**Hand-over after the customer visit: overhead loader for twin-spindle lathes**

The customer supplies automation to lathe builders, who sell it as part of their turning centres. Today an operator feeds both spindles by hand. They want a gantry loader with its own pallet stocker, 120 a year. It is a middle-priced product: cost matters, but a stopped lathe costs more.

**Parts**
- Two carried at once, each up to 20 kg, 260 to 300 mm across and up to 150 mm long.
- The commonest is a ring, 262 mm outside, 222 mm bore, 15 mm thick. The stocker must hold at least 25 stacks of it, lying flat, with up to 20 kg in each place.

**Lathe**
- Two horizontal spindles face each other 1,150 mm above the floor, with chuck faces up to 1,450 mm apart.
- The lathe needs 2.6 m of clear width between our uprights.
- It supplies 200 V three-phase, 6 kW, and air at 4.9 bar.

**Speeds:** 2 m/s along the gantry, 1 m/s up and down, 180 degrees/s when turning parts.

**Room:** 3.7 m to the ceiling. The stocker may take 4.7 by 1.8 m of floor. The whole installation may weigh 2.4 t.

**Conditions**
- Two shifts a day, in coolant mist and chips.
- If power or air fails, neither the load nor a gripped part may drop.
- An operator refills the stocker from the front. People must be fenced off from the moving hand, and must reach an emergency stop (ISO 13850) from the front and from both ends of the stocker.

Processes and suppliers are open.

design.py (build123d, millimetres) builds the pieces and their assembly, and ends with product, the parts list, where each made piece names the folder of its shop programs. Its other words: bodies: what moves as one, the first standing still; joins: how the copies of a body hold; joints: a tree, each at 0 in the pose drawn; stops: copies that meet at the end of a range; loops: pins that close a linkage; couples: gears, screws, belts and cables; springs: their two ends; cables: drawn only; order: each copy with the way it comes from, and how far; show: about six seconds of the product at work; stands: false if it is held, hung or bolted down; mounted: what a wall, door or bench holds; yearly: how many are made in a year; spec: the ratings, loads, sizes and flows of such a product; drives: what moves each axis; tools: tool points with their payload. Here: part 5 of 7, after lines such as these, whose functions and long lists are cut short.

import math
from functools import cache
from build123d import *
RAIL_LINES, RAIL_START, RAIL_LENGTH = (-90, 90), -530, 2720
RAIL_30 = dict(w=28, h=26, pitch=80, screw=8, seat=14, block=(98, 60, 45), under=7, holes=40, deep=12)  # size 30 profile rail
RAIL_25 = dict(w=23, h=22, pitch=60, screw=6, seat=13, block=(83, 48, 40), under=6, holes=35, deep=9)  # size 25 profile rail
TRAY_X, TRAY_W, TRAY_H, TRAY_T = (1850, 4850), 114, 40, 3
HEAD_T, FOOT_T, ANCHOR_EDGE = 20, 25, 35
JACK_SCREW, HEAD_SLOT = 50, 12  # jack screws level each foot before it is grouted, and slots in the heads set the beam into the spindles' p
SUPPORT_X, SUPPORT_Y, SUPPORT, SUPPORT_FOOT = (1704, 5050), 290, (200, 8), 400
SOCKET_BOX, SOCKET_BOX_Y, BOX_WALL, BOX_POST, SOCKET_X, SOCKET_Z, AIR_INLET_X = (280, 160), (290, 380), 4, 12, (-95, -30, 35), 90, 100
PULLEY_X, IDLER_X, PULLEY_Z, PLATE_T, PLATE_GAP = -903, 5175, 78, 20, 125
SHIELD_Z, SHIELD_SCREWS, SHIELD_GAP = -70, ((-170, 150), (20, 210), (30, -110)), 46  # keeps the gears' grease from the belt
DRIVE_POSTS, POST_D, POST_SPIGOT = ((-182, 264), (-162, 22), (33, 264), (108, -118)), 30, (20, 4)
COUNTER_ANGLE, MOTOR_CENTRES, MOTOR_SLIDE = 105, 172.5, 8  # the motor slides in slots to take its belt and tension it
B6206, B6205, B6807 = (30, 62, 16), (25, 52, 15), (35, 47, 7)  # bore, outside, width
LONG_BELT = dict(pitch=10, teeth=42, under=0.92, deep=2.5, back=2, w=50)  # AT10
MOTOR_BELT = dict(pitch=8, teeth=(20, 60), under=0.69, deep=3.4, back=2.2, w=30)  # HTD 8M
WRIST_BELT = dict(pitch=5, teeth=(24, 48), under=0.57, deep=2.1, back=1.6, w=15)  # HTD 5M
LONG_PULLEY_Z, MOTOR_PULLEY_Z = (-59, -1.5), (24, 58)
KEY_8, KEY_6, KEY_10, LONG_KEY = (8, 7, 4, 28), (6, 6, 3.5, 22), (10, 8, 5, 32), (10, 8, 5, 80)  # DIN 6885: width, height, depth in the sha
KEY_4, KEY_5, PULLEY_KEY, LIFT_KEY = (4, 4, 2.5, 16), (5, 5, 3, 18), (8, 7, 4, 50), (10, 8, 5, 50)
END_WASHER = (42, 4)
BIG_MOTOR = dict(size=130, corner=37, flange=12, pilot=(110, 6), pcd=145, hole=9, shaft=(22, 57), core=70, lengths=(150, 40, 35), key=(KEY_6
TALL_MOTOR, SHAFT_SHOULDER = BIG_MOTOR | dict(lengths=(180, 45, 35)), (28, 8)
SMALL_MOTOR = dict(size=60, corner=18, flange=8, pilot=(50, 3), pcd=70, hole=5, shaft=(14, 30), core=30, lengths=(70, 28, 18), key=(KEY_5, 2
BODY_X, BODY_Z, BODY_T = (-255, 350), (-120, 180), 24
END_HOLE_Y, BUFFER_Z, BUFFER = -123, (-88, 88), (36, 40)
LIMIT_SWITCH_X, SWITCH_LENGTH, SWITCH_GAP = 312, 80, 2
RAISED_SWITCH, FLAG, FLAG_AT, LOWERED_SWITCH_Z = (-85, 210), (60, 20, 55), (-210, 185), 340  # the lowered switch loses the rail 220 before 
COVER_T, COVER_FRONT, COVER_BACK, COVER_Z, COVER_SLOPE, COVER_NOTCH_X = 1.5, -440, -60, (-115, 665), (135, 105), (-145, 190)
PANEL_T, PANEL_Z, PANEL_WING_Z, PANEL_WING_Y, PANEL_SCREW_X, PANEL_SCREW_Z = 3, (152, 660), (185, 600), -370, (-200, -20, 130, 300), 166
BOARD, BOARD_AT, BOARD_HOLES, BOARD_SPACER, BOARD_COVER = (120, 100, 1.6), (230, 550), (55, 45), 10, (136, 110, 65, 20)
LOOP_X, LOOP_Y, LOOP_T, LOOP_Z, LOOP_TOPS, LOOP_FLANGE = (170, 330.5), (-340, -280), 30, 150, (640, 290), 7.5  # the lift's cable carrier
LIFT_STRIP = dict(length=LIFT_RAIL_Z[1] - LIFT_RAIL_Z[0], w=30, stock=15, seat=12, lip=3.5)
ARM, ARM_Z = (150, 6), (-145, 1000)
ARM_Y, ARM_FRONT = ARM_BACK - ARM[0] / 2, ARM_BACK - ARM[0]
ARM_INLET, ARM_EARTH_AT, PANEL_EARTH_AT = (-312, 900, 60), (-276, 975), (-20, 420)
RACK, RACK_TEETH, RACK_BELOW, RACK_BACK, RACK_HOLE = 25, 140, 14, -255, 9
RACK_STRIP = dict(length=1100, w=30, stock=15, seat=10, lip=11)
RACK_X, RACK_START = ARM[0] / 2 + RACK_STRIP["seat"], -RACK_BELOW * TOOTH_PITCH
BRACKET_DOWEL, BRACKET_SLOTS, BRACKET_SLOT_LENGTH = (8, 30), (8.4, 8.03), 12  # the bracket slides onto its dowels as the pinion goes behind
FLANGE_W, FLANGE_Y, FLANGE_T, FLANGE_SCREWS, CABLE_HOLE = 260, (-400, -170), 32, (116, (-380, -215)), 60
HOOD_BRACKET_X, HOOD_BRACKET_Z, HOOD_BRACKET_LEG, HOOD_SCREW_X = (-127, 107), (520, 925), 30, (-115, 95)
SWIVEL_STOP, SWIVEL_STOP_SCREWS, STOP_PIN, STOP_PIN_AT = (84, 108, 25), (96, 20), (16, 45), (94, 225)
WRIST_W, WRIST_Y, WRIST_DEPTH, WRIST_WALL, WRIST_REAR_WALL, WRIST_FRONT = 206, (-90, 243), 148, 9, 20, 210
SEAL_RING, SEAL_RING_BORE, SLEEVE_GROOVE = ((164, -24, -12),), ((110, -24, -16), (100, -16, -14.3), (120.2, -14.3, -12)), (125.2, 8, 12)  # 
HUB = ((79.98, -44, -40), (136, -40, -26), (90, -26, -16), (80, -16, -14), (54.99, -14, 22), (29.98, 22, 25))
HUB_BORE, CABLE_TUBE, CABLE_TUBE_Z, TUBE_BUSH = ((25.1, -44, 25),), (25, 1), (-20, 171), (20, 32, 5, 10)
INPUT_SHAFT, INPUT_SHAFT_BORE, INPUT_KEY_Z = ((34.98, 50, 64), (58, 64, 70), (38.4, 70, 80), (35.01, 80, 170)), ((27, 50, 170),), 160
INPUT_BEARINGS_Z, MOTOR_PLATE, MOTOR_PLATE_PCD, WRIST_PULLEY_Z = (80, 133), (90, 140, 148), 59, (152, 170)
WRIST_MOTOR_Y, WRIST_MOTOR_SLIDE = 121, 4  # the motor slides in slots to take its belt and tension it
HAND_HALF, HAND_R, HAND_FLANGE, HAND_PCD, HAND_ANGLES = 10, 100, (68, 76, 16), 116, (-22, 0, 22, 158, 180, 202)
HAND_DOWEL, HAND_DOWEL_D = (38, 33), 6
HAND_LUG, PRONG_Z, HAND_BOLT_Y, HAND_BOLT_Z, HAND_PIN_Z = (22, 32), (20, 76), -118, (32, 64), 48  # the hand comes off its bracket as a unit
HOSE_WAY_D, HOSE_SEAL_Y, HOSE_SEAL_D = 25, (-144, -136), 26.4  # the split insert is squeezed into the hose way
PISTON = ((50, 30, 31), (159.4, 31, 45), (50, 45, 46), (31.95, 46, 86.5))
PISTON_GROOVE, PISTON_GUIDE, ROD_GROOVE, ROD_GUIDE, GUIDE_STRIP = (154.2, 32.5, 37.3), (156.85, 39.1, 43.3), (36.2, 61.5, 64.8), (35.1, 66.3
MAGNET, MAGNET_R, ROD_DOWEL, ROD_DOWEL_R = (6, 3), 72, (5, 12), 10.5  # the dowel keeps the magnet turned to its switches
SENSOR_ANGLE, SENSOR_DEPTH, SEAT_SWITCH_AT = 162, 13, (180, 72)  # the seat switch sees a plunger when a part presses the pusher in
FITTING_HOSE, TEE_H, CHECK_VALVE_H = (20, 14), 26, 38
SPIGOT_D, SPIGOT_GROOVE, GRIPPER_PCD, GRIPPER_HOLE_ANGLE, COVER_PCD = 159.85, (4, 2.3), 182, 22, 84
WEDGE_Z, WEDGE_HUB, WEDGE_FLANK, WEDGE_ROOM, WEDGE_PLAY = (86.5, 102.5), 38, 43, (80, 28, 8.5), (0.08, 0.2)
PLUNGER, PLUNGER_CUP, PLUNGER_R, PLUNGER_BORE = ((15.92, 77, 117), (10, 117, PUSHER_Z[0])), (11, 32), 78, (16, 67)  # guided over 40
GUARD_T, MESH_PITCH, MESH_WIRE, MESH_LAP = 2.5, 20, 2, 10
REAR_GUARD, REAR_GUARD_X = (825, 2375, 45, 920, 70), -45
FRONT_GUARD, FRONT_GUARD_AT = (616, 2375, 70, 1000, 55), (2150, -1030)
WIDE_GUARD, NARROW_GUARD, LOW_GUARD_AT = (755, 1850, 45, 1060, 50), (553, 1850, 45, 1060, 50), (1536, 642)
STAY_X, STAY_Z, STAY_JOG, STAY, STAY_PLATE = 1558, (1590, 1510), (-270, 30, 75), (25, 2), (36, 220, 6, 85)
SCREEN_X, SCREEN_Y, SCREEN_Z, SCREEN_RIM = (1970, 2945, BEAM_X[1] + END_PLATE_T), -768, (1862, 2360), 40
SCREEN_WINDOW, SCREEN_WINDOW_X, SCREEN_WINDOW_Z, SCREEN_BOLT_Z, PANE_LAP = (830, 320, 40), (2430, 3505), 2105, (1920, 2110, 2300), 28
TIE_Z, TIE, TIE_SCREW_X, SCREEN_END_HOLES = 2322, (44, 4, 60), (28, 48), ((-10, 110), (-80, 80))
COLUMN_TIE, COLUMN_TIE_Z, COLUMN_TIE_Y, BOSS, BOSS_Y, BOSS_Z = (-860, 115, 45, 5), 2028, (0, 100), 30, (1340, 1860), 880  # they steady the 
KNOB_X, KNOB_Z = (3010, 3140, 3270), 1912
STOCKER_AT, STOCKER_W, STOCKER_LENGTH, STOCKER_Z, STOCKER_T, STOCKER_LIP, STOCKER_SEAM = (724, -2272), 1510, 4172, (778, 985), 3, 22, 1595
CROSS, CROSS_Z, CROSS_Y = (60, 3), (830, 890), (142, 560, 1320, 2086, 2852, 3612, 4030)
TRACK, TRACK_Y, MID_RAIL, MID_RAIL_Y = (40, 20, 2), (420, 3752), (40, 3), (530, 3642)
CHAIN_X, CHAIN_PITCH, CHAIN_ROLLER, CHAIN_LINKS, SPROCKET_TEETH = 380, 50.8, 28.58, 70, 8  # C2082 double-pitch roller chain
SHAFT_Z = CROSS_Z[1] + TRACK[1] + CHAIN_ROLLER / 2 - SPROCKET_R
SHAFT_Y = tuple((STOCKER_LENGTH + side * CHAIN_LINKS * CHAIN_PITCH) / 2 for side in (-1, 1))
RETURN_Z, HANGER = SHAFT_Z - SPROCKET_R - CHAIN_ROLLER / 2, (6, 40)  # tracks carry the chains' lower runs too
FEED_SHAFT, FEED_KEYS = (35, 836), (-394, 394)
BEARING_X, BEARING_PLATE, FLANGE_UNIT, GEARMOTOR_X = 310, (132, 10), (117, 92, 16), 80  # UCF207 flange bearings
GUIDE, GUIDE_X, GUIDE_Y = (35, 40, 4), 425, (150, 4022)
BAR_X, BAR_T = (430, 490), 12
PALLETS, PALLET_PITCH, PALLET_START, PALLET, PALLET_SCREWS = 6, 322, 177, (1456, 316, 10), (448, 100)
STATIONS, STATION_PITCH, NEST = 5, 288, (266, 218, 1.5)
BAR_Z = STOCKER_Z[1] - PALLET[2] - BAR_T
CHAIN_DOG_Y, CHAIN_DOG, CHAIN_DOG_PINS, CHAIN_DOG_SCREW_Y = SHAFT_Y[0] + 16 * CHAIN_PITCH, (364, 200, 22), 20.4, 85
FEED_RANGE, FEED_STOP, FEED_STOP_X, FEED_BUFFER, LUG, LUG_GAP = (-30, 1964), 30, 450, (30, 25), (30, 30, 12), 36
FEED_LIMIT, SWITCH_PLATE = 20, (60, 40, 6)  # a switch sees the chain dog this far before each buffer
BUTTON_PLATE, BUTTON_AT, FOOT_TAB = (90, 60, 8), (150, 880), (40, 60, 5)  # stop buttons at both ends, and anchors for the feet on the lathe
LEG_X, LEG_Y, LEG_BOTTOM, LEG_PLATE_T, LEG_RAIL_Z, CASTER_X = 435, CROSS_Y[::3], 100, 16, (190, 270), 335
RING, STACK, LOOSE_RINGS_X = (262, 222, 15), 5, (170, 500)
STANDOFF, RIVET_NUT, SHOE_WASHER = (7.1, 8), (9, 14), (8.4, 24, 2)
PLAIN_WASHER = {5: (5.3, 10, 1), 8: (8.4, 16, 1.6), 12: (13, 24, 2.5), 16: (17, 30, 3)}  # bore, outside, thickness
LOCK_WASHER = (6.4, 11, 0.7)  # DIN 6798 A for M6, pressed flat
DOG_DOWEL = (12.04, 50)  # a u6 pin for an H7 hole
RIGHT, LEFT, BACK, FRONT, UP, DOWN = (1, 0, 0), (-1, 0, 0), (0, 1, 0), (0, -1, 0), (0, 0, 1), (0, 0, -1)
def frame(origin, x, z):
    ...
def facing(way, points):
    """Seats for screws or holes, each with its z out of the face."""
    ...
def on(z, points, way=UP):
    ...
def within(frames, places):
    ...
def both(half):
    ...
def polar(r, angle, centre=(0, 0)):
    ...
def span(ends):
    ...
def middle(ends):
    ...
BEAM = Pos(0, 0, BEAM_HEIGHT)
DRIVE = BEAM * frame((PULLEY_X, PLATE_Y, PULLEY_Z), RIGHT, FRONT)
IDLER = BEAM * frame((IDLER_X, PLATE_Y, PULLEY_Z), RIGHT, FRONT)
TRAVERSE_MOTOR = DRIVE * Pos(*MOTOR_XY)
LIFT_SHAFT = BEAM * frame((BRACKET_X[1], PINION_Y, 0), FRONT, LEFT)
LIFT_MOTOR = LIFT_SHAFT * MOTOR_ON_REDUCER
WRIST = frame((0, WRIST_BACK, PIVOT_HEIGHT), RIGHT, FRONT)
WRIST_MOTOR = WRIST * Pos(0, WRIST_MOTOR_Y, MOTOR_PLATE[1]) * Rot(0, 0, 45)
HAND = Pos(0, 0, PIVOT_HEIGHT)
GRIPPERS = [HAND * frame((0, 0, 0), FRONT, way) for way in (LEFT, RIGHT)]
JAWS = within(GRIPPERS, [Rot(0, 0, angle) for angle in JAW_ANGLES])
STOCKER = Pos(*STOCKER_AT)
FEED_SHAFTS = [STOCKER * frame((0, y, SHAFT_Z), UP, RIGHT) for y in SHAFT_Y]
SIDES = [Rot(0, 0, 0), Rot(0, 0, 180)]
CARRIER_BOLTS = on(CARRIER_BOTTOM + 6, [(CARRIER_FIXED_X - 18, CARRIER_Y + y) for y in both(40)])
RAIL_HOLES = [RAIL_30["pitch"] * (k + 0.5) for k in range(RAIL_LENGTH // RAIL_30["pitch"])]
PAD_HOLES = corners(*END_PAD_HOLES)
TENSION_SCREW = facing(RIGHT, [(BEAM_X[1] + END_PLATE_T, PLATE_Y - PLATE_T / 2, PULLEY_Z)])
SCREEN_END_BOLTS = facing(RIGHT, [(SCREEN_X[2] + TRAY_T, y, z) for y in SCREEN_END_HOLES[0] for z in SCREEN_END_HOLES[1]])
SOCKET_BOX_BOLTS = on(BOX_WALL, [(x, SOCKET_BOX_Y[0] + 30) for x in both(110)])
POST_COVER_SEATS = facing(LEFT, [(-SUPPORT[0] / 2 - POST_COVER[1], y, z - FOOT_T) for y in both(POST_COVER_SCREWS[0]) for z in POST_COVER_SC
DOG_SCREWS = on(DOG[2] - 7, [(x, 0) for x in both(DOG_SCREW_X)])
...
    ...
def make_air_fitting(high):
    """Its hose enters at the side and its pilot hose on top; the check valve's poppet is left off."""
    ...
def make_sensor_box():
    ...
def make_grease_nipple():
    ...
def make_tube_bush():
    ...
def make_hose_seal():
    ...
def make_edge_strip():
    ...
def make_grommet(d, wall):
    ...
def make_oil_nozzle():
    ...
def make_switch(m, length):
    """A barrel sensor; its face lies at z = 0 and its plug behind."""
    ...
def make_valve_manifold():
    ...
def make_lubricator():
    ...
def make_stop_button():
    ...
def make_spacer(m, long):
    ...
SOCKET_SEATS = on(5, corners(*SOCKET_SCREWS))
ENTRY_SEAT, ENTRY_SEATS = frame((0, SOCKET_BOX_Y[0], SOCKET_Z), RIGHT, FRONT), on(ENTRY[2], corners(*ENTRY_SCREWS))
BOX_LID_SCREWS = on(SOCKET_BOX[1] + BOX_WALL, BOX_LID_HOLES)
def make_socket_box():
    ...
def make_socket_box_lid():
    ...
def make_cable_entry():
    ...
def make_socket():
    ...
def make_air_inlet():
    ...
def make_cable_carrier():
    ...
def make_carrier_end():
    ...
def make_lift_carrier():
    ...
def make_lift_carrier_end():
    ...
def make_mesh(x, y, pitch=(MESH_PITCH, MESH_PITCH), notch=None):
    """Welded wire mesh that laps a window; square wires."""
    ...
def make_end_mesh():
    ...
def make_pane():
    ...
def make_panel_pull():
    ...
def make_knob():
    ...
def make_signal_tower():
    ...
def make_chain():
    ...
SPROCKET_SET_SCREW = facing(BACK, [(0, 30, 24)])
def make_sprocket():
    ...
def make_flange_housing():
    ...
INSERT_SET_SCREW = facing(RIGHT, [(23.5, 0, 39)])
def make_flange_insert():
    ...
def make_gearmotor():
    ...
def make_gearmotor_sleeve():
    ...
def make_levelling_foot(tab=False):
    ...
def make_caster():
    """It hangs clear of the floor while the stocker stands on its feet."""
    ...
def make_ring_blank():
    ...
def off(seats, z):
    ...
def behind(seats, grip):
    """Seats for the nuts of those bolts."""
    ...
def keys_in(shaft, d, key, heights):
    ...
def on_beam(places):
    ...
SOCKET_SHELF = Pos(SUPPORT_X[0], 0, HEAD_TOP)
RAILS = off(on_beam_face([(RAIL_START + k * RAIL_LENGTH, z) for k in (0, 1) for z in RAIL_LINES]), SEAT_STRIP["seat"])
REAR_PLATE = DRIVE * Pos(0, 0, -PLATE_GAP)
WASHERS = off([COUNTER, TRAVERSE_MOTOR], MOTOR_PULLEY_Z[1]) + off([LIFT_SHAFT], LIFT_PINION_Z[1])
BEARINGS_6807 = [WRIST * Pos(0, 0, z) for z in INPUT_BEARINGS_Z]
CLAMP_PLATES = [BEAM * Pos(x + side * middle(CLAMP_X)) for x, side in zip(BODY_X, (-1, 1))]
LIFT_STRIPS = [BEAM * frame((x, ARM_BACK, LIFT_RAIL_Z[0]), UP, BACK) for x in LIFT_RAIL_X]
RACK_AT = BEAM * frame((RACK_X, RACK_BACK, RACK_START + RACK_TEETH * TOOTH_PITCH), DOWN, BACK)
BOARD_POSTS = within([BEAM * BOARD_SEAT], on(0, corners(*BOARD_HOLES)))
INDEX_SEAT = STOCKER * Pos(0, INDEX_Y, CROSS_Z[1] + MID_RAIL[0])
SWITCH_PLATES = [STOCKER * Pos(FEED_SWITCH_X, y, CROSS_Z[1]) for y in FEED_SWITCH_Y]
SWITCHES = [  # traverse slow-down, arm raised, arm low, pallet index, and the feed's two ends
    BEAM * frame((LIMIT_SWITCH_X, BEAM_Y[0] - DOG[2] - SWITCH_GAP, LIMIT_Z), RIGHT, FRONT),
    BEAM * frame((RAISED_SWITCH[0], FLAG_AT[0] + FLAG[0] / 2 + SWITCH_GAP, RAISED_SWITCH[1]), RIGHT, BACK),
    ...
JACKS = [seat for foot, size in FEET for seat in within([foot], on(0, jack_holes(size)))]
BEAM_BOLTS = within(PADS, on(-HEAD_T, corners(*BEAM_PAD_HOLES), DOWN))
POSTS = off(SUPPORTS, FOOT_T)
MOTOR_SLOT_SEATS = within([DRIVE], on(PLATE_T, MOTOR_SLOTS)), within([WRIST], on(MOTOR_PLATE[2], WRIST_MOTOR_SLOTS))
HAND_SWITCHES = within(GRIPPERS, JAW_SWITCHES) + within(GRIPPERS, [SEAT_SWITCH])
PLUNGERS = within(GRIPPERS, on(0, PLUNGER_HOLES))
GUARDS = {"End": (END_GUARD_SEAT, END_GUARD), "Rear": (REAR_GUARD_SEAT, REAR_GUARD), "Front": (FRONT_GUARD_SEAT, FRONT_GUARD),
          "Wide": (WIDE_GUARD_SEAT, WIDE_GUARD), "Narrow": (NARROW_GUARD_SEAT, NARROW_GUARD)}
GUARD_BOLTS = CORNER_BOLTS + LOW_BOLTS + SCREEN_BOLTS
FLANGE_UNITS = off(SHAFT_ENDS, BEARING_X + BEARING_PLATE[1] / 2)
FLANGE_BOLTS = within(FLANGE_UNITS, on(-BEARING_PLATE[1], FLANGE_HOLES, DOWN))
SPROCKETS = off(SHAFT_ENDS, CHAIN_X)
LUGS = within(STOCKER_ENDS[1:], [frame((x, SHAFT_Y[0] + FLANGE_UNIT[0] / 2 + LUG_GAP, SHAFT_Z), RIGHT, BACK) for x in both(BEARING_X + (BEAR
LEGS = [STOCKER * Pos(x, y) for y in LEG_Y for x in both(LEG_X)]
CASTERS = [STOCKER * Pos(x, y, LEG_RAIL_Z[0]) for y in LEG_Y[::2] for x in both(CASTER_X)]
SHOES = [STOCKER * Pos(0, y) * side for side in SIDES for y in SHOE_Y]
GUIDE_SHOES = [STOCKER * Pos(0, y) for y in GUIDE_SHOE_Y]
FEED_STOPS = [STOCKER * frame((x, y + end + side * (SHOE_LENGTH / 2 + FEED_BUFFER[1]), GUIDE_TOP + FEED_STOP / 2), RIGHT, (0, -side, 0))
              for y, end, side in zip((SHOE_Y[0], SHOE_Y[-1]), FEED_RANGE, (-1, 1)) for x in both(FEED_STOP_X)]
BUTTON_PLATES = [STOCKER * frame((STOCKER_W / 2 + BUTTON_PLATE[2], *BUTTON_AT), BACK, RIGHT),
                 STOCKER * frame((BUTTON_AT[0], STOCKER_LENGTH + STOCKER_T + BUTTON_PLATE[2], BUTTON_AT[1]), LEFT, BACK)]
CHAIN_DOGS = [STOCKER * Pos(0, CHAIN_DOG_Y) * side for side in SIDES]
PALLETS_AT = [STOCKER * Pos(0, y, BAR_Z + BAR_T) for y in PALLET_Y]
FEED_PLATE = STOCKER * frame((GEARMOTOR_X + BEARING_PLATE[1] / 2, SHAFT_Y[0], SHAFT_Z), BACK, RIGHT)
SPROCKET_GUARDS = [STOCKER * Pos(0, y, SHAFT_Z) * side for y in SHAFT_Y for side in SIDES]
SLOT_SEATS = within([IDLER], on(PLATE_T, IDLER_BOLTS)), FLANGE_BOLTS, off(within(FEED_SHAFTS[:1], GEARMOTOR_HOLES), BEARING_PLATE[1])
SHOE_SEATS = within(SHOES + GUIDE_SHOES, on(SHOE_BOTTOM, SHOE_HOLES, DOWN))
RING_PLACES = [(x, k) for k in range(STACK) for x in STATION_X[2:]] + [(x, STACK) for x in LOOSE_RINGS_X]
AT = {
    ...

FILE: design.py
    "Lift brake": [LIFT_MOTOR],
    "Lift encoder": [LIFT_MOTOR],
    "Oil nozzle": [LIFT_SHAFT * NOZZLE_SEAT],
    "Back panel": [BEAM],
    "Cable duct": [BEAM],
    "Carrier end": [BEAM],
    "Valve manifold": [BEAM * VALVES_SEAT],
    "Lubricator": [BEAM * OILER_SEAT],
    "Board spacer": BOARD_POSTS,
    "Terminal board": off([BEAM * BOARD_SEAT], BOARD_SPACER),
    "Board cover": [BEAM * BOARD_SEAT],
    "Proximity switch": SWITCHES,
    "Switch nut": on_beam(LIMIT_SWITCH + LIFT_SWITCH_SEATS) + [INDEX_SEAT] + behind(SWITCH_PLATES, SWITCH_PLATE[2]),
    "Lift carrier": [BEAM],
    "Cover front": [BEAM],
    "Cover side": [BEAM * Pos(x) for x in (BODY_X[0], BODY_X[1] - COVER_T)],
    "Cover bracket": on_beam(COVER_BRACKETS),
    # arm
    "Arm tube": [BEAM * Pos(0, ARM_Y, ARM_Z[0])],
    "Arm flange": off([BEAM], ARM_Z[0]),
    "Arm cap": off([BEAM], ARM_Z[1]),
    "Arm grommet": on_beam(facing(RIGHT, [(ARM[0] / 2, *ARM_INLET[:2])])),
    "Lift strip": LIFT_STRIPS,
    "Lift rail": off(LIFT_STRIPS, LIFT_STRIP["seat"]),
    "Rack strip": [BEAM * frame((ARM[0] / 2, RACK_BACK + RACK_STRIP["w"] / 2 - RACK_STRIP["lip"], RACK_START + RACK_STRIP["length"]), DOWN, RIGHT)],
    "Rack": [RACK_AT],
    "Switch flag": [BEAM * frame((RAISED_SWITCH[0], *FLAG_AT), BACK, UP)],
    "Hood bracket": [BEAM * Pos(0, 0, z) for z in HOOD_BRACKET_Z],
    "Hood": [BEAM],
    "Hood top": [BEAM],
    "Lift carrier end": [BEAM],
    # wrist
    "Wrist housing": [WRIST],
    "Wrist dowel": on_beam(on(ARM_Z[0] - FLANGE_T - 15, WRIST_DOWELS)),
    "Lid gasket": off([WRIST], WRIST_DEPTH),
    "Wrist lid": [WRIST],
    "Wrist sleeve": [WRIST],
    "Sleeve seal": off([WRIST], middle(SLEEVE_GROOVE[1:])),
    "Seal ring": [WRIST],
    "Lip seal": [WRIST],
    "Crossed roller outer ring": [WRIST],
    "Crossed roller inner ring": [WRIST],
    "Wrist hub": [WRIST],
    "Cable tube": [WRIST],
    "Tube bush": off([WRIST], CABLE_TUBE_Z[1]),
    "Swivel stop": [WRIST],
    "Circular spline": [WRIST],
    "Flexspline": [WRIST],
    "Wave generator": [WRIST],
    "Input shaft": [WRIST],
    "Input key": keys_in(WRIST, B6807[0], KEY_4, [INPUT_KEY_Z]),
    "Input housing": [WRIST],
    "Bearing 6807 outer ring": BEARINGS_6807,
    "Bearing 6807 inner ring": BEARINGS_6807,
    "Motor plate": [WRIST],
    "Wrist stator": [WRIST_MOTOR],
    "Wrist rotor": [WRIST_MOTOR],
    "Wrist brake": [WRIST_MOTOR],
    "Wrist encoder": [WRIST_MOTOR],
    "Wrist motor pulley": off([WRIST_MOTOR], -MOTOR_PLATE[1]),
    "Wrist input pulley": [WRIST],
    "Wrist belt": [WRIST * Rot(0, 0, 90)],
    # hand
    "Hand dowel": [WRIST * Pos(*HAND_DOWEL, HUB[1][1] - 8)],
    "Hand bracket": [HAND],

    "Stop pin": [WRIST * Pos(*polar(*STOP_PIN_AT), HUB[1][1] - HAND_FLANGE[2])],
    "Hand pin": off(within([HAND], HAND_PINS), -HAND_HALF - HAND_LUG[0]),
    "Hose seal": [HAND * frame((0, HOSE_SEAL_Y[1], 0), RIGHT, FRONT)],
    "Gripper carrier": [HAND],
    "Air tee": within(GRIPPERS, [TEE_SEAT]),
    "Check valve": within(GRIPPERS, [CHECK_VALVE_SEAT]),
    "Sensor box": [HAND],
    "Jaw switch": off(within(GRIPPERS, JAW_SWITCHES), -SENSOR_DEPTH),
    "Seat switch": off(within(GRIPPERS, [SEAT_SWITCH]), -SENSOR_DEPTH),
    "Piston": GRIPPERS,
    "Piston seal": off(GRIPPERS, middle(PISTON_GROOVE[1:])),
    "Piston guide": off(GRIPPERS, middle(PISTON_GUIDE[1:]) - GUIDE_STRIP[0] / 2),
    "Piston magnet": within(GRIPPERS, on(PISTON[1][2] - MAGNET[1], [MAGNET_AT])),
    "Rod dowel": within(GRIPPERS, on(WEDGE_Z[0] - ROD_DOWEL[1] / 2, [ROD_DOWEL_AT])),
    "Gripper body": GRIPPERS,
    "Body seal": off(GRIPPERS, HAND_HALF - SPIGOT_GROOVE[1] / 2),
    "Rod seal": off(GRIPPERS, middle(ROD_GROOVE[1:])),
    "Rod guide": off(GRIPPERS, middle(ROD_GUIDE[1:]) - GUIDE_STRIP[0] / 2),
    "Wedge": GRIPPERS,
    "Master jaw": JAWS,
    "Top jaw": JAWS,
    "Gripper cover": GRIPPERS,
    "Grease nipple": off(GRIPPERS, COVER_Z_RANGE[1]),
    "Pusher spring": off(PLUNGERS, PLUNGER_BORE[1]),
    "Plunger": PLUNGERS,
    "Pusher": GRIPPERS,
    # guards and screen
    **{f"{name} guard": [seat] for name, (seat, _) in GUARDS.items()},
    **{f"{name} mesh": off([seat], GUARD_T) for name, (seat, _) in GUARDS.items()},
    "Guard anchor": [seat * anchor for seat, size in GUARDS.values() for anchor in guard_anchors(size)],
    "Column tie": [Location()],
    "Beam tie": [Location()],
    "Guard boss": off(BOSS_SCREWS, -GUARD_T),
    "Kick panel": [END_GUARD_SEAT],
    "Panel pull": within([END_GUARD_SEAT], LATCHES),
    "Stay": [STAY_ENDS[0] * frame((0, 0, STAY_PLATE[2]), UP, BACK)],
    "Stay plate": STAY_ENDS,
    "Stop button": [STOP_BUTTON, *BUTTON_PLATES],
    "Left screen": SCREEN_SEATS[:1],
    "Right screen": SCREEN_SEATS[1:],
    "Window mesh": PANES,
    "Window pane": PANES,
    "Screen end": [BEAM],
    "Screen tie": [SCREEN_TIE],
    "Signal tower": [TOWER],
    "Knob": facing(FRONT, [(x, SCREEN_Y, KNOB_Z) for x in KNOB_X]),
    # stocker
    "Near side": [STOCKER * frame((x, STOCKER_SEAM / 2, STOCKER_Z[0]), *ways) for x, ways in zip(both(STOCKER_W / 2), ((BACK, RIGHT), (FRONT, LEFT)))],
    "Far side": [STOCKER * frame((x, (STOCKER_SEAM + STOCKER_LENGTH) / 2, STOCKER_Z[0]), *ways) for x, ways in zip(both(STOCKER_W / 2), ((BACK, RIGHT), (FRONT, LEFT)))],
    "End panel": within(STOCKER_ENDS, [END_PANEL]),
    "Shaft cover": STOCKER_ENDS,
    "Cross member": [STOCKER * frame((-CROSS_LENGTH / 2, y, middle(CROSS_Z)), BACK, RIGHT) for y in CROSS_Y],
    "Chain track": [STOCKER * frame((x, TRACK_Y[0], z), LEFT, BACK) for z in (CROSS_Z[1] + TRACK[1] / 2, RETURN_Z - TRACK[1] / 2) for x in both(CHAIN_X)],
    "Track hanger": [STOCKER * Pos(0, y) * side * Pos(CHAIN_X - TRACK[0] / 2) for side in SIDES for y in CROSS_Y[1:-1]],
    "Switch plate": SWITCH_PLATES,
    "Button plate": BUTTON_PLATES,
    "Middle rail": [STOCKER * frame((0, MID_RAIL_Y[0], CROSS_Z[1] + MID_RAIL[0] / 2), LEFT, BACK)],
    "Guide channel": [STOCKER * Pos(0, middle(GUIDE_Y)) * side * frame((GUIDE_X, 0, CROSS_Z[1] + GUIDE[1] / 2), UP, BACK) for side in SIDES],
    "Feed stop": FEED_STOPS,
    "Feed buffer": FEED_STOPS,
    "Bearing plate": within(STOCKER_ENDS, [frame((x, SHAFT_Y[0], SHAFT_Z), BACK, RIGHT) for x in both(BEARING_X)]) + [FEED_PLATE],
    "Sprocket guard": SPROCKET_GUARDS,
    "Tension lug": LUGS,
    "Leg": off(LEGS, LEG_BOTTOM + LEG_PLATE_T),
    "Leg plate": off(LEGS, LEG_BOTTOM),
    "Leg rail": [STOCKER * Pos(0, y, middle(LEG_RAIL_Z)) for y in LEG_Y],
    "Levelling foot": LEGS[::2],
    "Anchor foot": LEGS[1::2],
    "Stocker anchor": within(LEGS[1::2], on(FOOT_TAB[2], [(0, FOOT_TAB[1])])),
    "Caster": CASTERS,
    "Pedestal box": [STOCKER],
    "Pedestal front": [STOCKER],
    "Rivet nut": behind(within([STOCKER], PEDESTAL_SCREWS), GUARD_T),
    "Feed shaft": FEED_SHAFTS,
    "Feed key": keys_in(FEED_SHAFTS[0], FEED_SHAFT[0], KEY_10, FEED_KEYS) + keys_in(FEED_SHAFTS[1], FEED_SHAFT[0], KEY_10, FEED_KEYS),
    "Gearmotor key": keys_in(FEED_SHAFTS[0], FEED_SHAFT[0], LONG_KEY, [0]),
    "Flange bearing housing": FLANGE_UNITS,
    "Flange bearing insert": FLANGE_UNITS,
    "Sprocket": SPROCKETS,
    "Chain": [FEED_SHAFTS[0] * Pos(0, 0, x) for x in both(CHAIN_X)[::-1]],
    "Gearmotor": FEED_SHAFTS[:1],
    "Gearmotor sleeve": FEED_SHAFTS[:1],
    "Carrier bar": [STOCKER * Pos(0, 0, BAR_Z + BAR_T / 2) * Rot(0, angle, 0) for angle in (0, 180)],
    "Slide shoe": SHOES,
    "Guide shoe": GUIDE_SHOES,
    "Shoe washer": SHOE_SEATS,
    "Chain dog": CHAIN_DOGS,
    "Dog pin": within(CHAIN_DOGS, on(BAR_Z, DOG_PIN_HOLES, DOWN)),
    "Dog dowel": within(CHAIN_DOGS, on(BAR_Z - 20, DOG_DOWEL_HOLES[:1])),
    "Dog diamond pin": within(CHAIN_DOGS, [Pos(*DOG_DOWEL_HOLES[1], BAR_Z)]),
    "Pallet": PALLETS_AT,
    "Ring blank": [PALLETS_AT[0] * Pos(x, 0, PALLET[2] - NEST[2] + k * RING[2]) for x, k in RING_PLACES],
}

FASTENERS = {
    "Jack screw": ("ISO4017 M16x50", off(JACKS, JACK_SCREW)),
    "Jack nut": ("ISO4032 M16", off(JACKS, FOOT_T)),
    "Beam washer": ("ISO7089 M16", BEAM_BOLTS),
    "Beam bolt": ("ISO4762 M16x45", off(BEAM_BOLTS, PLAIN_WASHER[16][2])),
    "Post cover screw": ("ISO7380 M6x10", within(POSTS, POST_COVER_SEATS)),
    "Socket box screw": ("ISO4762 M8x20", within([SOCKET_SHELF], SOCKET_BOX_BOLTS)),
    "Box lid screw": ("ISO4762 M4x16", within([SOCKET_SHELF], BOX_LID_SCREWS)),
    "Entry screw": ("ISO4762 M4x20", within(AT["Cable entry"], ENTRY_SEATS)),
    "Earth screw": ("ISO4762 M6x10", off(AT["Earth lock washer"], LOCK_WASHER[2])),
    "Socket screw": ("ISO4762 M4x10", within(AT["Socket"], SOCKET_SEATS)),
    "Air inlet nut": ("ISO4035 M12x1", behind(AT["Air inlet"], BOX_WALL)),
    "Rail screw": ("ISO4762 M8x25", within(RAILS, on(RAIL_30["seat"], [(x, 0) for x in RAIL_HOLES]))),
    "Switch dog screw": ("ISO4762 M6x55", within(AT["Switch dog"], DOG_SCREWS)),
    "Carrier screw": ("ISO4762 M6x16", on_beam(CARRIER_BOLTS)),
    "Plate bolt": ("ISO4762 M12x40", within([DRIVE], DRIVE_BOLTS) + within(AT["Stop plate"], on(PLATE_T, PAD_HOLES[2:])) + off(SLOT_SEATS[0], PLAIN_WASHER[12][2])),
    "Slot washer": ("ISO7089 M12", [seat for seats in SLOT_SEATS for seat in seats]),
    "Post screw": ("ISO4762 M12x35", within([DRIVE], on(PLATE_T, DRIVE_POSTS)) + within([REAR_PLATE], on(-PLATE_T, DRIVE_POSTS, DOWN))),
    "Shield screw": ("ISO7380 M5x10", within([DRIVE], on(SHIELD_Z - COVER_T, SHIELD_SCREWS, DOWN))),
    "Motor washer": ("ISO7089 M8", MOTOR_SLOT_SEATS[0]),
    "Motor bolt": ("ISO7380 M8x45", off(MOTOR_SLOT_SEATS[0], PLAIN_WASHER[8][2])),
    "Motor nut": ("ISO4032 M8", within([TRAVERSE_MOTOR], MOTOR_NUTS)),
    "Motor screw": ("ISO4762 M8x25", within([LIFT_MOTOR], MOTOR_BOLTS)),
    "End screw": ("ISO7380 M8x20", off(WASHERS, END_WASHER[1])),
    "Band screw": ("ISO7380 M5x10", within([DRIVE], BAND_SCREWS)),
    "Bracket foot screw": ("ISO7380 M5x10", within(AT["Guard bracket"], BRACKET_FOOT_SCREWS)),
    "Belt guard screw": ("ISO7380 M5x8", within(AT["Guard bracket"], BRACKET_LEG_SCREWS)),
    "Axle screw": ("ISO4762 M16x40", off([IDLER], PLATE_T)),
    "Tension screw": ("ISO4017 M10x60", on_beam(TENSION_SCREW)),
    "Chain screw": ("ISO4017 M10x90", off(LUGS, 90 - LUG_GAP)),
    "Tension nut": ("ISO4032 M10", off(LUGS, LUG[2])),
    "Block screw": ("ISO4762 M8x25", on_beam(BLOCK_SCREWS)),
    "Lift block screw": ("ISO4762 M6x40", on_beam(LIFT_BLOCK_SCREWS)),
    "Lift stop screw": ("ISO4762 M8x50", on_beam(LIFT_STOP_SCREWS)),
    "Bracket screw": ("ISO4762 M10x50", on_beam(BRACKET_SCREWS)),
    "Reducer screw": ("ISO4762 M8x30", within([LIFT_SHAFT], REDUCER_SCREWS)),
    "Clamp bolt": ("ISO4762 M8x100", within(AT["Belt clamp"], CLAMP_BOLTS)),
    "Clamp tie": ("ISO4762 M8x30", within(AT["Belt clamp"], CLAMP_TIES)),
    "Clamp screw": ("ISO4026 M8x30", within(CLAMP_PLATES, CLAMP_SCREWS)),
    "Panel screw": ("ISO4762 M8x20", on_beam(PANEL_SCREWS)),
    "Valve screw": ("ISO4762 M5x12", within(AT["Valve manifold"] + AT["Lubricator"], FOOT_SCREWS)),
    "Board screw": ("ISO4762 M3x6", off(BOARD_POSTS, BOARD_SPACER + BOARD[2])),
    "Board cover screw": ("ISO7380 M4x8", within(AT["Board cover"], BOARD_COVER_SCREWS)),
    "Carrier end screw": ("ISO4762 M5x12", on_beam(CARRIER_END_SCREWS)),
    "Lift carrier stud": ("STUD M5x18", off(on_beam(LOOP_STUDS), -LOOP_FLANGE - PANEL_T)),
    "Lift carrier nut": ("ISO4032 M5", on_beam(LOOP_STUDS)),
    "Cover screw": ("ISO7380 M6x10", on_beam(COVER_SCREWS)),
    "Cover bracket screw": ("ISO4762 M6x16", on_beam(COVER_BRACKET_SCREWS)),
    "Lift rail screw": ("ISO4762 M6x20", within(AT["Lift rail"], on(RAIL_25["seat"], [(x, 0) for x in LIFT_RAIL_HOLES]))),
    "Rack screw": ("ISO4762 M6x25", within([RACK_AT], RACK_SCREWS)),
    "Hood screw": ("ISO7380 M6x10", on_beam(HOOD_SCREWS)),
    "Lift carrier end screw": ("ISO7380 M5x12", on_beam(LOOP_END_SCREWS)),
    "Wrist screw": ("ISO4762 M10x50", within([WRIST], WRIST_SCREWS)),
    "Lid screw": ("ISO4762 M5x65", within([WRIST], LID_SCREWS)),
    "Sleeve screw": ("ISO4762 M6x30", within([WRIST], SLEEVE_SCREWS)),
    "Ring screw": ("ISO4762 M5x20", within([WRIST], RING_SCREWS)),
    "Stop screw": ("ISO4762 M10x45", within([WRIST], STOP_SCREWS)),
    "Hub screw": ("ISO4762 M5x20", within([WRIST], HUB_SCREWS)),
    "Flexspline screw": ("ISO4762 M6x16", within([WRIST], FLEXSPLINE_SCREWS)),
    "Spline screw": ("ISO4762 M5x45", within([WRIST], SPLINE_SCREWS)),
    "Generator screw": ("ISO4762 M4x16", within([WRIST], GENERATOR_SCREWS)),
    "Motor plate screw": ("ISO4762 M5x16", within([WRIST], MOTOR_PLATE_SCREWS)),
    "Wrist motor washer": ("ISO7089 M5", MOTOR_SLOT_SEATS[1]),
    "Wrist motor screw": ("ISO7380 M5x16", off(MOTOR_SLOT_SEATS[1], PLAIN_WASHER[5][2])),
    "Pulley screw": ("ISO4026 M4x6", within(AT["Wrist motor pulley"], PULLEY_SCREWS[0]) + within([WRIST], PULLEY_SCREWS[1])),
    "Hand screw": ("ISO4762 M8x30", within([HAND], HAND_SCREWS)),
    "Hand bolt": ("ISO4762 M10x40", within([HAND], HAND_BOLTS)),
    "Sensor box screw": ("ISO4762 M4x30", within([HAND], SENSOR_BOX_SCREWS)),
    "Hand switch nut": ("ISO4035 M8x1", HAND_SWITCHES),
    "Gripper screw": ("ISO4762 M8x130", within(GRIPPERS, GRIPPER_SCREWS)),
    "Gripper cover screw": ("ISO4762 M6x16", within(GRIPPERS, GRIPPER_COVER_SCREWS)),
    "Wedge screw": ("ISO10642 M10x35", within(GRIPPERS, WEDGE_SCREW)),
    "Jaw screw": ("ISO4762 M8x20", within(JAWS, JAW_SCREWS)),
    "Pusher screw": ("ISO10642 M5x12", within(GRIPPERS, PUSHER_SCREWS)),
    "Guard bolt": ("ISO4762 M6x12", GUARD_BOLTS),
    "Guard nut": ("ISO4032 M6", behind(GUARD_BOLTS, 2 * GUARD_T)),
    "Tie screw": ("ISO7380 M6x12", COLUMN_TIE_SCREWS + BEAM_TIE_SCREWS + BOSS_SCREWS),
    "Tie bolt": ("ISO7380 M6x16", TIE_BOLTS),
    "Tie nut": ("ISO4032 M6", behind(TIE_BOLTS[:1], GUARD_T + COLUMN_TIE[3]) + behind(TIE_BOLTS[1:], GUARD_T + TIE[1])),
    "Kick panel screw": ("ISO7380 M4x10", within([END_GUARD_SEAT], KICK_SCREWS + LATCH_SCREWS)),
    "Stay screw": ("ISO7380 M6x10", within(STAY_ENDS, STAY_SCREWS)),
    "Stop button screw": ("ISO4762 M5x12", within(AT["Stop button"], FOOT_SCREWS)),
    "Pane screw": ("ISO7380 M4x10", within(PANES, PANE_SCREWS)),
    "Pane standoff": ("STANDOFF M4x8", off(within(PANES, PANE_SCREWS), -PANE_Z[1] - GUARD_T)),
    "Screen end bolt": ("ISO4762 M10x20", on_beam(SCREEN_END_BOLTS)),
    "Screen screw": ("ISO7380 M6x12", SCREEN_CORNER_BOLTS + TIE_SCREWS),
    "Tower nut": ("ISO4032 M12", behind([TOWER], GUARD_T)),
    "Foot nut": ("ISO4032 M16", behind(AT["Leg plate"], 0)),
    "Side screw": ("ISO7380 M6x12", within(AT["Near side"], SIDE_SCREW)),
    "Side nut": ("ISO4032 M6", behind(within(AT["Near side"], SIDE_SCREW), STOCKER_T)),
    "Caster nut": ("ISO4032 M12", off(CASTERS, span(LEG_RAIL_Z))),
    "Bearing bolt": ("ISO4017 M12x45", off(FLANGE_BOLTS, PLAIN_WASHER[12][2])),
    "Bearing nut": ("ISO4032 M12", behind(FLANGE_BOLTS, FLANGE_UNIT[2] + BEARING_PLATE[1])),
    "Sprocket screw": ("ISO4026 M8x10", off(within(SPROCKETS, SPROCKET_SET_SCREW), FEED_SHAFT[0] / 2 - 20)),
    "Bearing set screw": ("ISO4026 M8x8", off(within(FLANGE_UNITS, INSERT_SET_SCREW), 2)),
    "Gearmotor bolt": ("ISO4017 M12x30", off(SLOT_SEATS[2], PLAIN_WASHER[12][2])),
    "Sprocket guard screw": ("ISO7380 M6x12", within(SPROCKET_GUARDS, SPROCKET_GUARD_SCREWS)),
    "Shaft cover screw": ("ISO7380 M5x8", within(STOCKER_ENDS, SHAFT_COVER_SCREWS)),
    "Pedestal screw": ("ISO7380 M6x16", within([STOCKER], PEDESTAL_SCREWS)),
    "Shoe screw": ("ISO4762 M8x60", off(SHOE_SEATS, SHOE_WASHER[2])),
    "Dog screw": ("ISO4762 M8x30", within(CHAIN_DOGS, on(BAR_Z - CHAIN_DOG[2], DOG_HOLES, DOWN))),
    "Pallet screw": ("ISO10642 M6x20", within(PALLETS_AT, PALLET_SEATS)),
}

# Self-clinching nuts behind the sheets that screws go into.
FASTENERS |= {
    "Guard bracket nut": ("CLINCH M5", behind(FASTENERS["Belt guard screw"][1], COVER_T + PANEL_T)),
    "Valve nut": ("CLINCH M5", behind(FASTENERS["Valve screw"][1], 6 + PANEL_T)),
    "Board cover nut": ("CLINCH M4", behind(FASTENERS["Board cover screw"][1], COVER_T + PANEL_T)),
    "Cover nut": ("CLINCH M6", behind(on_beam(COVER_SCREWS), COVER_T + PANEL_T)),
    "Earth nut": ("CLINCH M6", behind([BEAM * PANEL_EARTH], PANEL_T)),
    "Hood nut": ("CLINCH M6", behind(on_beam(HOOD_SCREWS), COVER_T + PANEL_T)),
    "Kick panel nut": ("CLINCH M4", behind(within([END_GUARD_SEAT], KICK_SCREWS + off(LATCH_SCREWS, -3)), COVER_T + GUARD_T)),
    "Stop button nut": ("CLINCH M5", behind(within([STOP_BUTTON], FOOT_SCREWS), 6 + GUARD_T)),
    "Screen nut": ("CLINCH M6", behind(SCREEN_CORNER_BOLTS, GUARD_T + TRAY_T) + behind(TIE_SCREWS, GUARD_T + TIE[1])),
    "Shaft cover nut": ("CLINCH M5", behind(FASTENERS["Shaft cover screw"][1], STOCKER_T + GUARD_T)),
}
AT.update({name: seats for name, (_, seats) in FASTENERS.items()})


def placed(name, piece=None):
    """Every copy of a piece; a screw or nut is built from its standard."""
    piece = piece or make_fastener(FASTENERS[name][0])
    return [place * piece for place in AT[name]]


if __name__ == "__main__":
    assembly = Compound(children=[
        *placed("Column foot", make_column_foot()),  # Column foot
        *placed("Column", make_column()),  # Column
        *placed("Column head", make_column_head()),  # Column head
        *placed("Support foot", make_support_foot()),  # Support foot
        *placed("Support post", make_support_post()),  # Support post
        *placed("Post cover", make_post_cover()),  # Post cover
        *placed("Post grommet", make_grommet(CABLE_HOLE, SUPPORT[1])),  # Post grommet
        *placed("Support head", make_support_head()),  # Support head
        *placed("Gusset", make_gusset()),  # Gusset
        *placed("Floor anchor", make_anchor(20, FOOT_T)),  # Floor anchor

        *placed("Socket box", make_socket_box()),  # Socket box
        *placed("Socket box lid", make_socket_box_lid()),  # Socket box lid
        *placed("Cable entry", make_cable_entry()),  # Cable entry
        *placed("Socket", make_socket()),  # Socket
        *placed("Air inlet", make_air_inlet()),  # Air inlet
        *placed("Earth lug", make_earth_lug()),  # Earth lug
        *placed("Earth lock washer", make_washer(LOCK_WASHER)),  # Earth lock washer
        *placed("Beam", make_beam()),  # Beam
        *placed("Seat strip", make_seat_strip()),  # Seat strip
        *placed("End pad", make_end_pad()),  # End pad
        *placed("Stop plate", make_stop_plate()),  # Stop plate
        *placed("Switch dog", make_switch_dog()),  # Switch dog
        *placed("Beam pad", make_beam_pad()),  # Beam pad
        *placed("Beam cap", make_beam_cap()),  # Beam cap
        *placed("Beam end plate", make_beam_end_plate()),  # Beam end plate
        *placed("Cable tray", make_cable_tray()),  # Cable tray
        *placed("Cable trough", make_cable_trough()),  # Cable trough
        *placed("Edge strip", make_edge_strip()),  # Edge strip
        *placed("Traverse rail", make_rail(RAIL_30, RAIL_LENGTH, RAIL_HOLES)),  # Traverse rail
        *placed("Traverse block", make_guide_block(RAIL_30)),  # Traverse block
        *placed("Cable carrier", make_cable_carrier()),  # Cable carrier
        *placed("Drive plate", make_drive_plate()),  # Drive plate
        *placed("Rear plate", make_rear_plate()),  # Rear plate
        *placed("Drive post", make_drive_post()),  # Drive post
        *placed("Pulley shaft", make_pulley_shaft()),  # Pulley shaft
        *placed("Countershaft", make_countershaft()),  # Countershaft
        *placed("Gear wheel", make_gear_wheel()),  # Gear wheel
        *placed("Drive pinion", make_drive_pinion()),  # Drive pinion
        *placed("Pulley key", make_key(PULLEY_KEY)),  # Pulley key
        *placed("Shaft key", make_key(KEY_8)),  # Shaft key
        *placed("Shield spacer", make_spacer(5, -SHIELD_Z)),  # Shield spacer
        *placed("Gear shield", make_gear_shield()),  # Gear shield
        *placed("Bearing 6206 outer ring", make_bearing_ring(B6206, outer=True)),  # Bearing 6206 outer ring
        *placed("Bearing 6206 inner ring", make_bearing_ring(B6206, outer=False)),  # Bearing 6206 inner ring
        *placed("Bearing 6205 outer ring", make_bearing_ring(B6205, outer=True)),  # Bearing 6205 outer ring
        *placed("Bearing 6205 inner ring", make_bearing_ring(B6205, outer=False)),  # Bearing 6205 inner ring
        *placed("Drive pulley", make_long_pulley()),  # Drive pulley
        *placed("Counter pulley", make_counter_pulley()),  # Counter pulley
        *placed("Motor pulley", make_motor_pulley()),  # Motor pulley
        *placed("Motor belt", make_belt(MOTOR_BELT, MOTOR_BELT["teeth"][::-1], MOTOR_CENTRES, MOTOR_PULLEY_Z)),  # Motor belt
        *placed("End washer", make_end_washer()),  # End washer
        *placed("Servo stator", make_motor_case(BIG_MOTOR)),  # Servo stator
        *placed("Servo rotor", make_motor_rotor(BIG_MOTOR)),  # Servo rotor
        *placed("Servo brake", make_motor_brake(BIG_MOTOR)),  # Servo brake
        *placed("Servo encoder", make_motor_encoder(BIG_MOTOR)),  # Servo encoder
        *placed("Gear band", make_gear_band()),  # Gear band
        *placed("Guard bracket", make_guard_bracket()),  # Guard bracket
        *placed("Belt guard", make_belt_guard()),  # Belt guard
        *placed("Idler plate", make_idler_plate()),  # Idler plate
        *placed("Idler axle", make_idler_axle()),  # Idler axle
        *placed("Idler spacer", make_idler_spacer()),  # Idler spacer
        *placed("Idler sleeve", make_idler_sleeve()),  # Idler sleeve
        *placed("Idler pulley", make_long_pulley(idler=True)),  # Idler pulley
        *placed("Traverse belt", make_belt(LONG_BELT, [LONG_BELT["teeth"]] * 2, IDLER_X - PULLEY_X, LONG_PULLEY_Z)),  # Traverse belt
        *placed("Carriage body", make_carriage_body()),  # Carriage body
        *placed("Belt clamp", make_belt_clamp()),  # Belt clamp
        *placed("Clamp plate", make_clamp_plate()),  # Clamp plate
        *placed("Buffer post", make_buffer_post()),  # Buffer post
        *placed("Traverse buffer", make_buffer(BUFFER)),  # Traverse buffer
        *placed("Lift block", make_guide_block(RAIL_25)),  # Lift block
        *placed("Lift stop", make_lift_stop()),  # Lift stop
        *placed("Stop dowel", make_dowel(8, 50)),  # Stop dowel
        *placed("Lift buffer", make_buffer(BUFFER)),  # Lift buffer
        *placed("Reducer bracket", make_reducer_bracket()),  # Reducer bracket
        *placed("Bracket dowel", make_dowel(*BRACKET_DOWEL)),  # Bracket dowel
        *placed("Reducer case", make_reducer_case()),  # Reducer case
        *placed("Reducer output", make_reducer_output()),  # Reducer output
        *placed("Reducer input", make_reducer_input()),  # Reducer input
        *placed("Lift pinion", make_lift_pinion()),  # Lift pinion
        *placed("Lift stator", make_motor_case(TALL_MOTOR)),  # Lift stator
        *placed("Lift rotor", make_motor_rotor(TALL_MOTOR)),  # Lift rotor
        *placed("Lift brake", make_motor_brake(TALL_MOTOR)),  # Lift brake
        *placed("Lift encoder", make_motor_encoder(TALL_MOTOR)),  # Lift encoder
        *placed("Oil nozzle", make_oil_nozzle()),  # Oil nozzle
        *placed("Back panel", make_back_panel()),  # Back panel
        *placed("Cable duct", make_cable_duct()),  # Cable duct
        *placed("Carrier end", make_carrier_end()),  # Carrier end
        *placed("Valve manifold", make_valve_manifold()),  # Valve manifold
        *placed("Lubricator", make_lubricator()),  # Lubricator
        *placed("Board spacer", make_spacer(3, BOARD_SPACER)),  # Board spacer
        *placed("Terminal board", make_terminal_board()),  # Terminal board
        *placed("Board cover", make_board_cover()),  # Board cover
        *placed("Proximity switch", make_switch(12, SWITCH_LENGTH)),  # Proximity switch
        *placed("Switch nut", make_nut(12, 4)),  # Switch nut
        *placed("Lift carrier", make_lift_carrier()),  # Lift carrier
        *placed("Cover front", make_cover_front()),  # Cover front
        *placed("Cover side", make_cover_side()),  # Cover side
        *placed("Cover bracket", make_cover_bracket()),  # Cover bracket
        *placed("Arm tube", make_arm_tube()),  # Arm tube
        *placed("Arm flange", make_arm_flange()),  # Arm flange
        *placed("Arm cap", make_arm_cap()),  # Arm cap
        *placed("Arm grommet", make_grommet(ARM_INLET[2], ARM[1])),  # Arm grommet
        *placed("Lift strip", make_lift_strip()),  # Lift strip
        *placed("Lift rail", make_rail(RAIL_25, LIFT_STRIP["length"], LIFT_RAIL_HOLES)),  # Lift rail
        *placed("Rack strip", make_rack_strip()),  # Rack strip
        *placed("Rack", make_rack()),  # Rack
        *placed("Switch flag", make_switch_flag()),  # Switch flag
        *placed("Hood bracket", make_hood_bracket()),  # Hood bracket
        *placed("Hood", make_hood()),  # Hood
        *placed("Hood top", make_hood_top()),  # Hood top
        *placed("Lift carrier end", make_lift_carrier_end()),  # Lift carrier end
        *placed("Wrist housing", make_wrist_housing()),  # Wrist housing
        *placed("Wrist dowel", make_dowel(8, 30)),  # Wrist dowel
        *placed("Lid gasket", make_lid_gasket()),  # Lid gasket
        *placed("Wrist lid", make_wrist_lid()),  # Wrist lid
        *placed("Wrist sleeve", make_wrist_sleeve()),  # Wrist sleeve
        *placed("Sleeve seal", make_o_ring(125, 3)),  # Sleeve seal
        *placed("Seal ring", make_seal_ring()),  # Seal ring
        *placed("Lip seal", make_lip_seal()),  # Lip seal
        *placed("Crossed roller outer ring", make_cross_roller(outer=True)),  # Crossed roller outer ring
        *placed("Crossed roller inner ring", make_cross_roller(outer=False)),  # Crossed roller inner ring
        *placed("Wrist hub", make_wrist_hub()),  # Wrist hub
        *placed("Cable tube", make_cable_tube()),  # Cable tube
        *placed("Tube bush", make_tube_bush()),  # Tube bush
        *placed("Swivel stop", make_swivel_stop()),  # Swivel stop
        *placed("Circular spline", make_circular_spline()),  # Circular spline
        *placed("Flexspline", make_flexspline()),  # Flexspline
        *placed("Wave generator", make_wave_generator()),  # Wave generator
        *placed("Input shaft", make_input_shaft()),  # Input shaft
        *placed("Input key", make_key(KEY_4)),  # Input key
        *placed("Input housing", make_input_housing()),  # Input housing
        *placed("Bearing 6807 outer ring", make_bearing_ring(B6807, outer=True)),  # Bearing 6807 outer ring
        *placed("Bearing 6807 inner ring", make_bearing_ring(B6807, outer=False)),  # Bearing 6807 inner ring
        *placed("Motor plate", make_motor_plate()),  # Motor plate
        *placed("Wrist stator", make_motor_case(SMALL_MOTOR)),  # Wrist stator
        *placed("Wrist rotor", make_motor_rotor(SMALL_MOTOR)),  # Wrist rotor
        *placed("Wrist brake", make_motor_brake(SMALL_MOTOR)),  # Wrist brake
        *placed("Wrist encoder", make_motor_encoder(SMALL_MOTOR)),  # Wrist encoder
        *placed("Wrist motor pulley", make_wrist_pulley(0)),  # Wrist motor pulley
        *placed("Wrist input pulley", make_wrist_pulley(1)),  # Wrist input pulley
        *placed("Wrist belt", make_belt(WRIST_BELT, WRIST_BELT["teeth"][::-1], WRIST_MOTOR_Y, WRIST_PULLEY_Z)),  # Wrist belt
        *placed("Hand dowel", make_dowel(6, 20)),  # Hand dowel
        *placed("Hand bracket", make_hand_bracket()),  # Hand bracket
        *placed("Stop pin", make_dowel(*STOP_PIN)),  # Stop pin
        *placed("Hand pin", make_dowel(8, 30)),  # Hand pin
        *placed("Gripper carrier", make_gripper_carrier()),  # Gripper carrier
        *placed("Hose seal", make_hose_seal()),  # Hose seal
        *placed("Air tee", make_air_fitting(TEE_H)),  # Air tee
        *placed("Check valve", make_air_fitting(CHECK_VALVE_H)),  # Check valve
        *placed("Sensor box", make_sensor_box()),  # Sensor box
        *placed("Jaw switch", make_switch(8, 30)),  # Jaw switch
        *placed("Seat switch", make_switch(8, 30)),  # Seat switch
        *placed("Piston", make_piston()),  # Piston
        *placed("Piston seal", make_o_ring(154, 3.5)),  # Piston seal
        *placed("Piston guide", make_guide_strip(PISTON_GUIDE[0] + 2 * GUIDE_STRIP[1])),  # Piston guide
        *placed("Rod dowel", make_dowel(*ROD_DOWEL)),  # Rod dowel
        *placed("Piston magnet", make_plain_round(*MAGNET)),  # Piston magnet
        *placed("Gripper body", make_gripper_body()),  # Gripper body
        *placed("Body seal", make_o_ring(160, 3)),  # Body seal
        *placed("Rod seal", make_o_ring(31.5, 2.5)),  # Rod seal
        *placed("Rod guide", make_guide_strip(ROD_GUIDE[0])),  # Rod guide
        *placed("Wedge", make_wedge()),  # Wedge
        *placed("Master jaw", make_master_jaw()),  # Master jaw
        *placed("Top jaw", make_top_jaw()),  # Top jaw
        *placed("Gripper cover", make_gripper_cover()),  # Gripper cover
        *placed("Grease nipple", make_grease_nipple()),  # Grease nipple
        *placed("Pusher spring", make_pusher_spring()),  # Pusher spring
        *placed("Plunger", make_plunger()),  # Plunger
        *placed("Pusher", make_pusher()),  # Pusher
        *placed("End guard", make_end_guard()),  # End guard
        *placed("Rear guard", make_rear_guard()),  # Rear guard
        *placed("Front guard", make_front_guard()),  # Front guard
        *placed("Wide guard", make_wide_guard()),  # Wide guard
        *placed("Narrow guard", make_narrow_guard()),  # Narrow guard
        *placed("End mesh", make_end_mesh()),  # End mesh
        *placed("Rear mesh", make_mesh(*window(REAR_GUARD))),  # Rear mesh
        *placed("Front mesh", make_mesh(*window(FRONT_GUARD))),  # Front mesh
        *placed("Wide mesh", make_mesh(*window(WIDE_GUARD))),  # Wide mesh
        *placed("Narrow mesh", make_mesh(*window(NARROW_GUARD))),  # Narrow mesh
        *placed("Guard anchor", make_anchor(10, GUARD_T)),  # Guard anchor
        *placed("Column tie", make_column_tie()),  # Column tie
        *placed("Beam tie", make_beam_tie()),  # Beam tie
        *placed("Guard boss", make_guard_boss()),  # Guard boss
        *placed("Kick panel", make_kick_panel()),  # Kick panel
        *placed("Panel pull", make_panel_pull()),  # Panel pull
        *placed("Stay", make_stay()),  # Stay
        *placed("Stay plate", make_stay_plate()),  # Stay plate
        *placed("Stop button", make_stop_button()),  # Stop button
        *placed("Left screen", make_left_screen()),  # Left screen
        *placed("Right screen", make_right_screen()),  # Right screen
        *placed("Window mesh", make_mesh(*(both(v / 2) for v in SCREEN_WINDOW[:2]), pitch=(6 * MESH_PITCH, 2 * MESH_PITCH))),  # Window mesh
        *placed("Window pane", make_pane()),  # Window pane
        *placed("Screen end", make_screen_end()),  # Screen end
        *placed("Screen tie", make_screen_tie()),  # Screen tie
        *placed("Signal tower", make_signal_tower()),  # Signal tower
        *placed("Knob", make_knob()),  # Knob
        *placed("Near side", make_near_side()),  # Near side
        *placed("Far side", make_far_side()),  # Far side
        *placed("End panel", make_end_panel()),  # End panel
        *placed("Shaft cover", make_shaft_cover()),  # Shaft cover
        *placed("Cross member", make_cross_member()),  # Cross member
        *placed("Chain track", make_chain_track()),  # Chain track
        *placed("Track hanger", make_track_hanger()),  # Track hanger
        *placed("Switch plate", make_switch_plate()),  # Switch plate
        *placed("Button plate", make_button_plate()),  # Button plate
        *placed("Middle rail", make_middle_rail()),  # Middle rail
        *placed("Guide channel", make_guide_channel()),  # Guide channel
        *placed("Feed stop", make_feed_stop()),  # Feed stop
        *placed("Feed buffer", make_buffer(FEED_BUFFER)),  # Feed buffer
        *placed("Bearing plate", make_bearing_plate()),  # Bearing plate
        *placed("Sprocket guard", make_sprocket_guard()),  # Sprocket guard
        *placed("Tension lug", make_tension_lug()),  # Tension lug
        *placed("Leg", make_leg()),  # Leg
        *placed("Leg plate", make_leg_plate()),  # Leg plate
        *placed("Leg rail", make_leg_rail()),  # Leg rail
        *placed("Levelling foot", make_levelling_foot()),  # Levelling foot
        *placed("Anchor foot", make_levelling_foot(tab=True)),  # Anchor foot
        *placed("Stocker anchor", make_anchor(10, FOOT_TAB[2])),  # Stocker anchor
        *placed("Caster", make_caster()),  # Caster
        *placed("Pedestal box", make_pedestal_box()),  # Pedestal box
        *placed("Pedestal front", make_pedestal_front()),  # Pedestal front
        *placed("Rivet nut", make_rivet_nut()),  # Rivet nut
        *placed("Feed shaft", make_feed_shaft()),  # Feed shaft
        *placed("Feed key", make_key(KEY_10)),  # Feed key
        *placed("Gearmotor key", make_key(LONG_KEY)),  # Gearmotor key
        *placed("Flange bearing housing", make_flange_housing()),  # Flange bearing housing
        *placed("Flange bearing insert", make_flange_insert()),  # Flange bearing insert
        *placed("Sprocket", make_sprocket()),  # Sprocket
        *placed("Chain", make_chain()),  # Chain
        *placed("Gearmotor", make_gearmotor()),  # Gearmotor
        *placed("Gearmotor sleeve", make_gearmotor_sleeve()),  # Gearmotor sleeve
        *placed("Carrier bar", make_carrier_bar()),  # Carrier bar
        *placed("Slide shoe", make_slide_shoe()),  # Slide shoe
        *placed("Guide shoe", make_guide_shoe()),  # Guide shoe
        *placed("Shoe washer", make_washer(SHOE_WASHER)),  # Shoe washer
        *placed("Chain dog", make_chain_dog()),  # Chain dog
        *placed("Dog pin", make_dowel(*DOG_DOWEL)),  # Dog pin
        *placed("Dog dowel", make_dowel(8, 30)),  # Dog dowel
        *placed("Dog diamond pin", make_diamond_pin()),  # Dog diamond pin
        *placed("Pallet", make_pallet()),  # Pallet
        *placed("Ring blank", make_ring_blank()),  # Ring blank
        *placed("Jack screw"),  # Jack screw
        *placed("Jack nut"),  # Jack nut
        *placed("Beam washer"),  # Beam washer
        *placed("Beam bolt"),  # Beam bolt
        *placed("Post cover screw"),  # Post cover screw
        *placed("Socket box screw"),  # Socket box screw
        *placed("Box lid screw"),  # Box lid screw
        *placed("Entry screw"),  # Entry screw
        *placed("Earth screw"),  # Earth screw
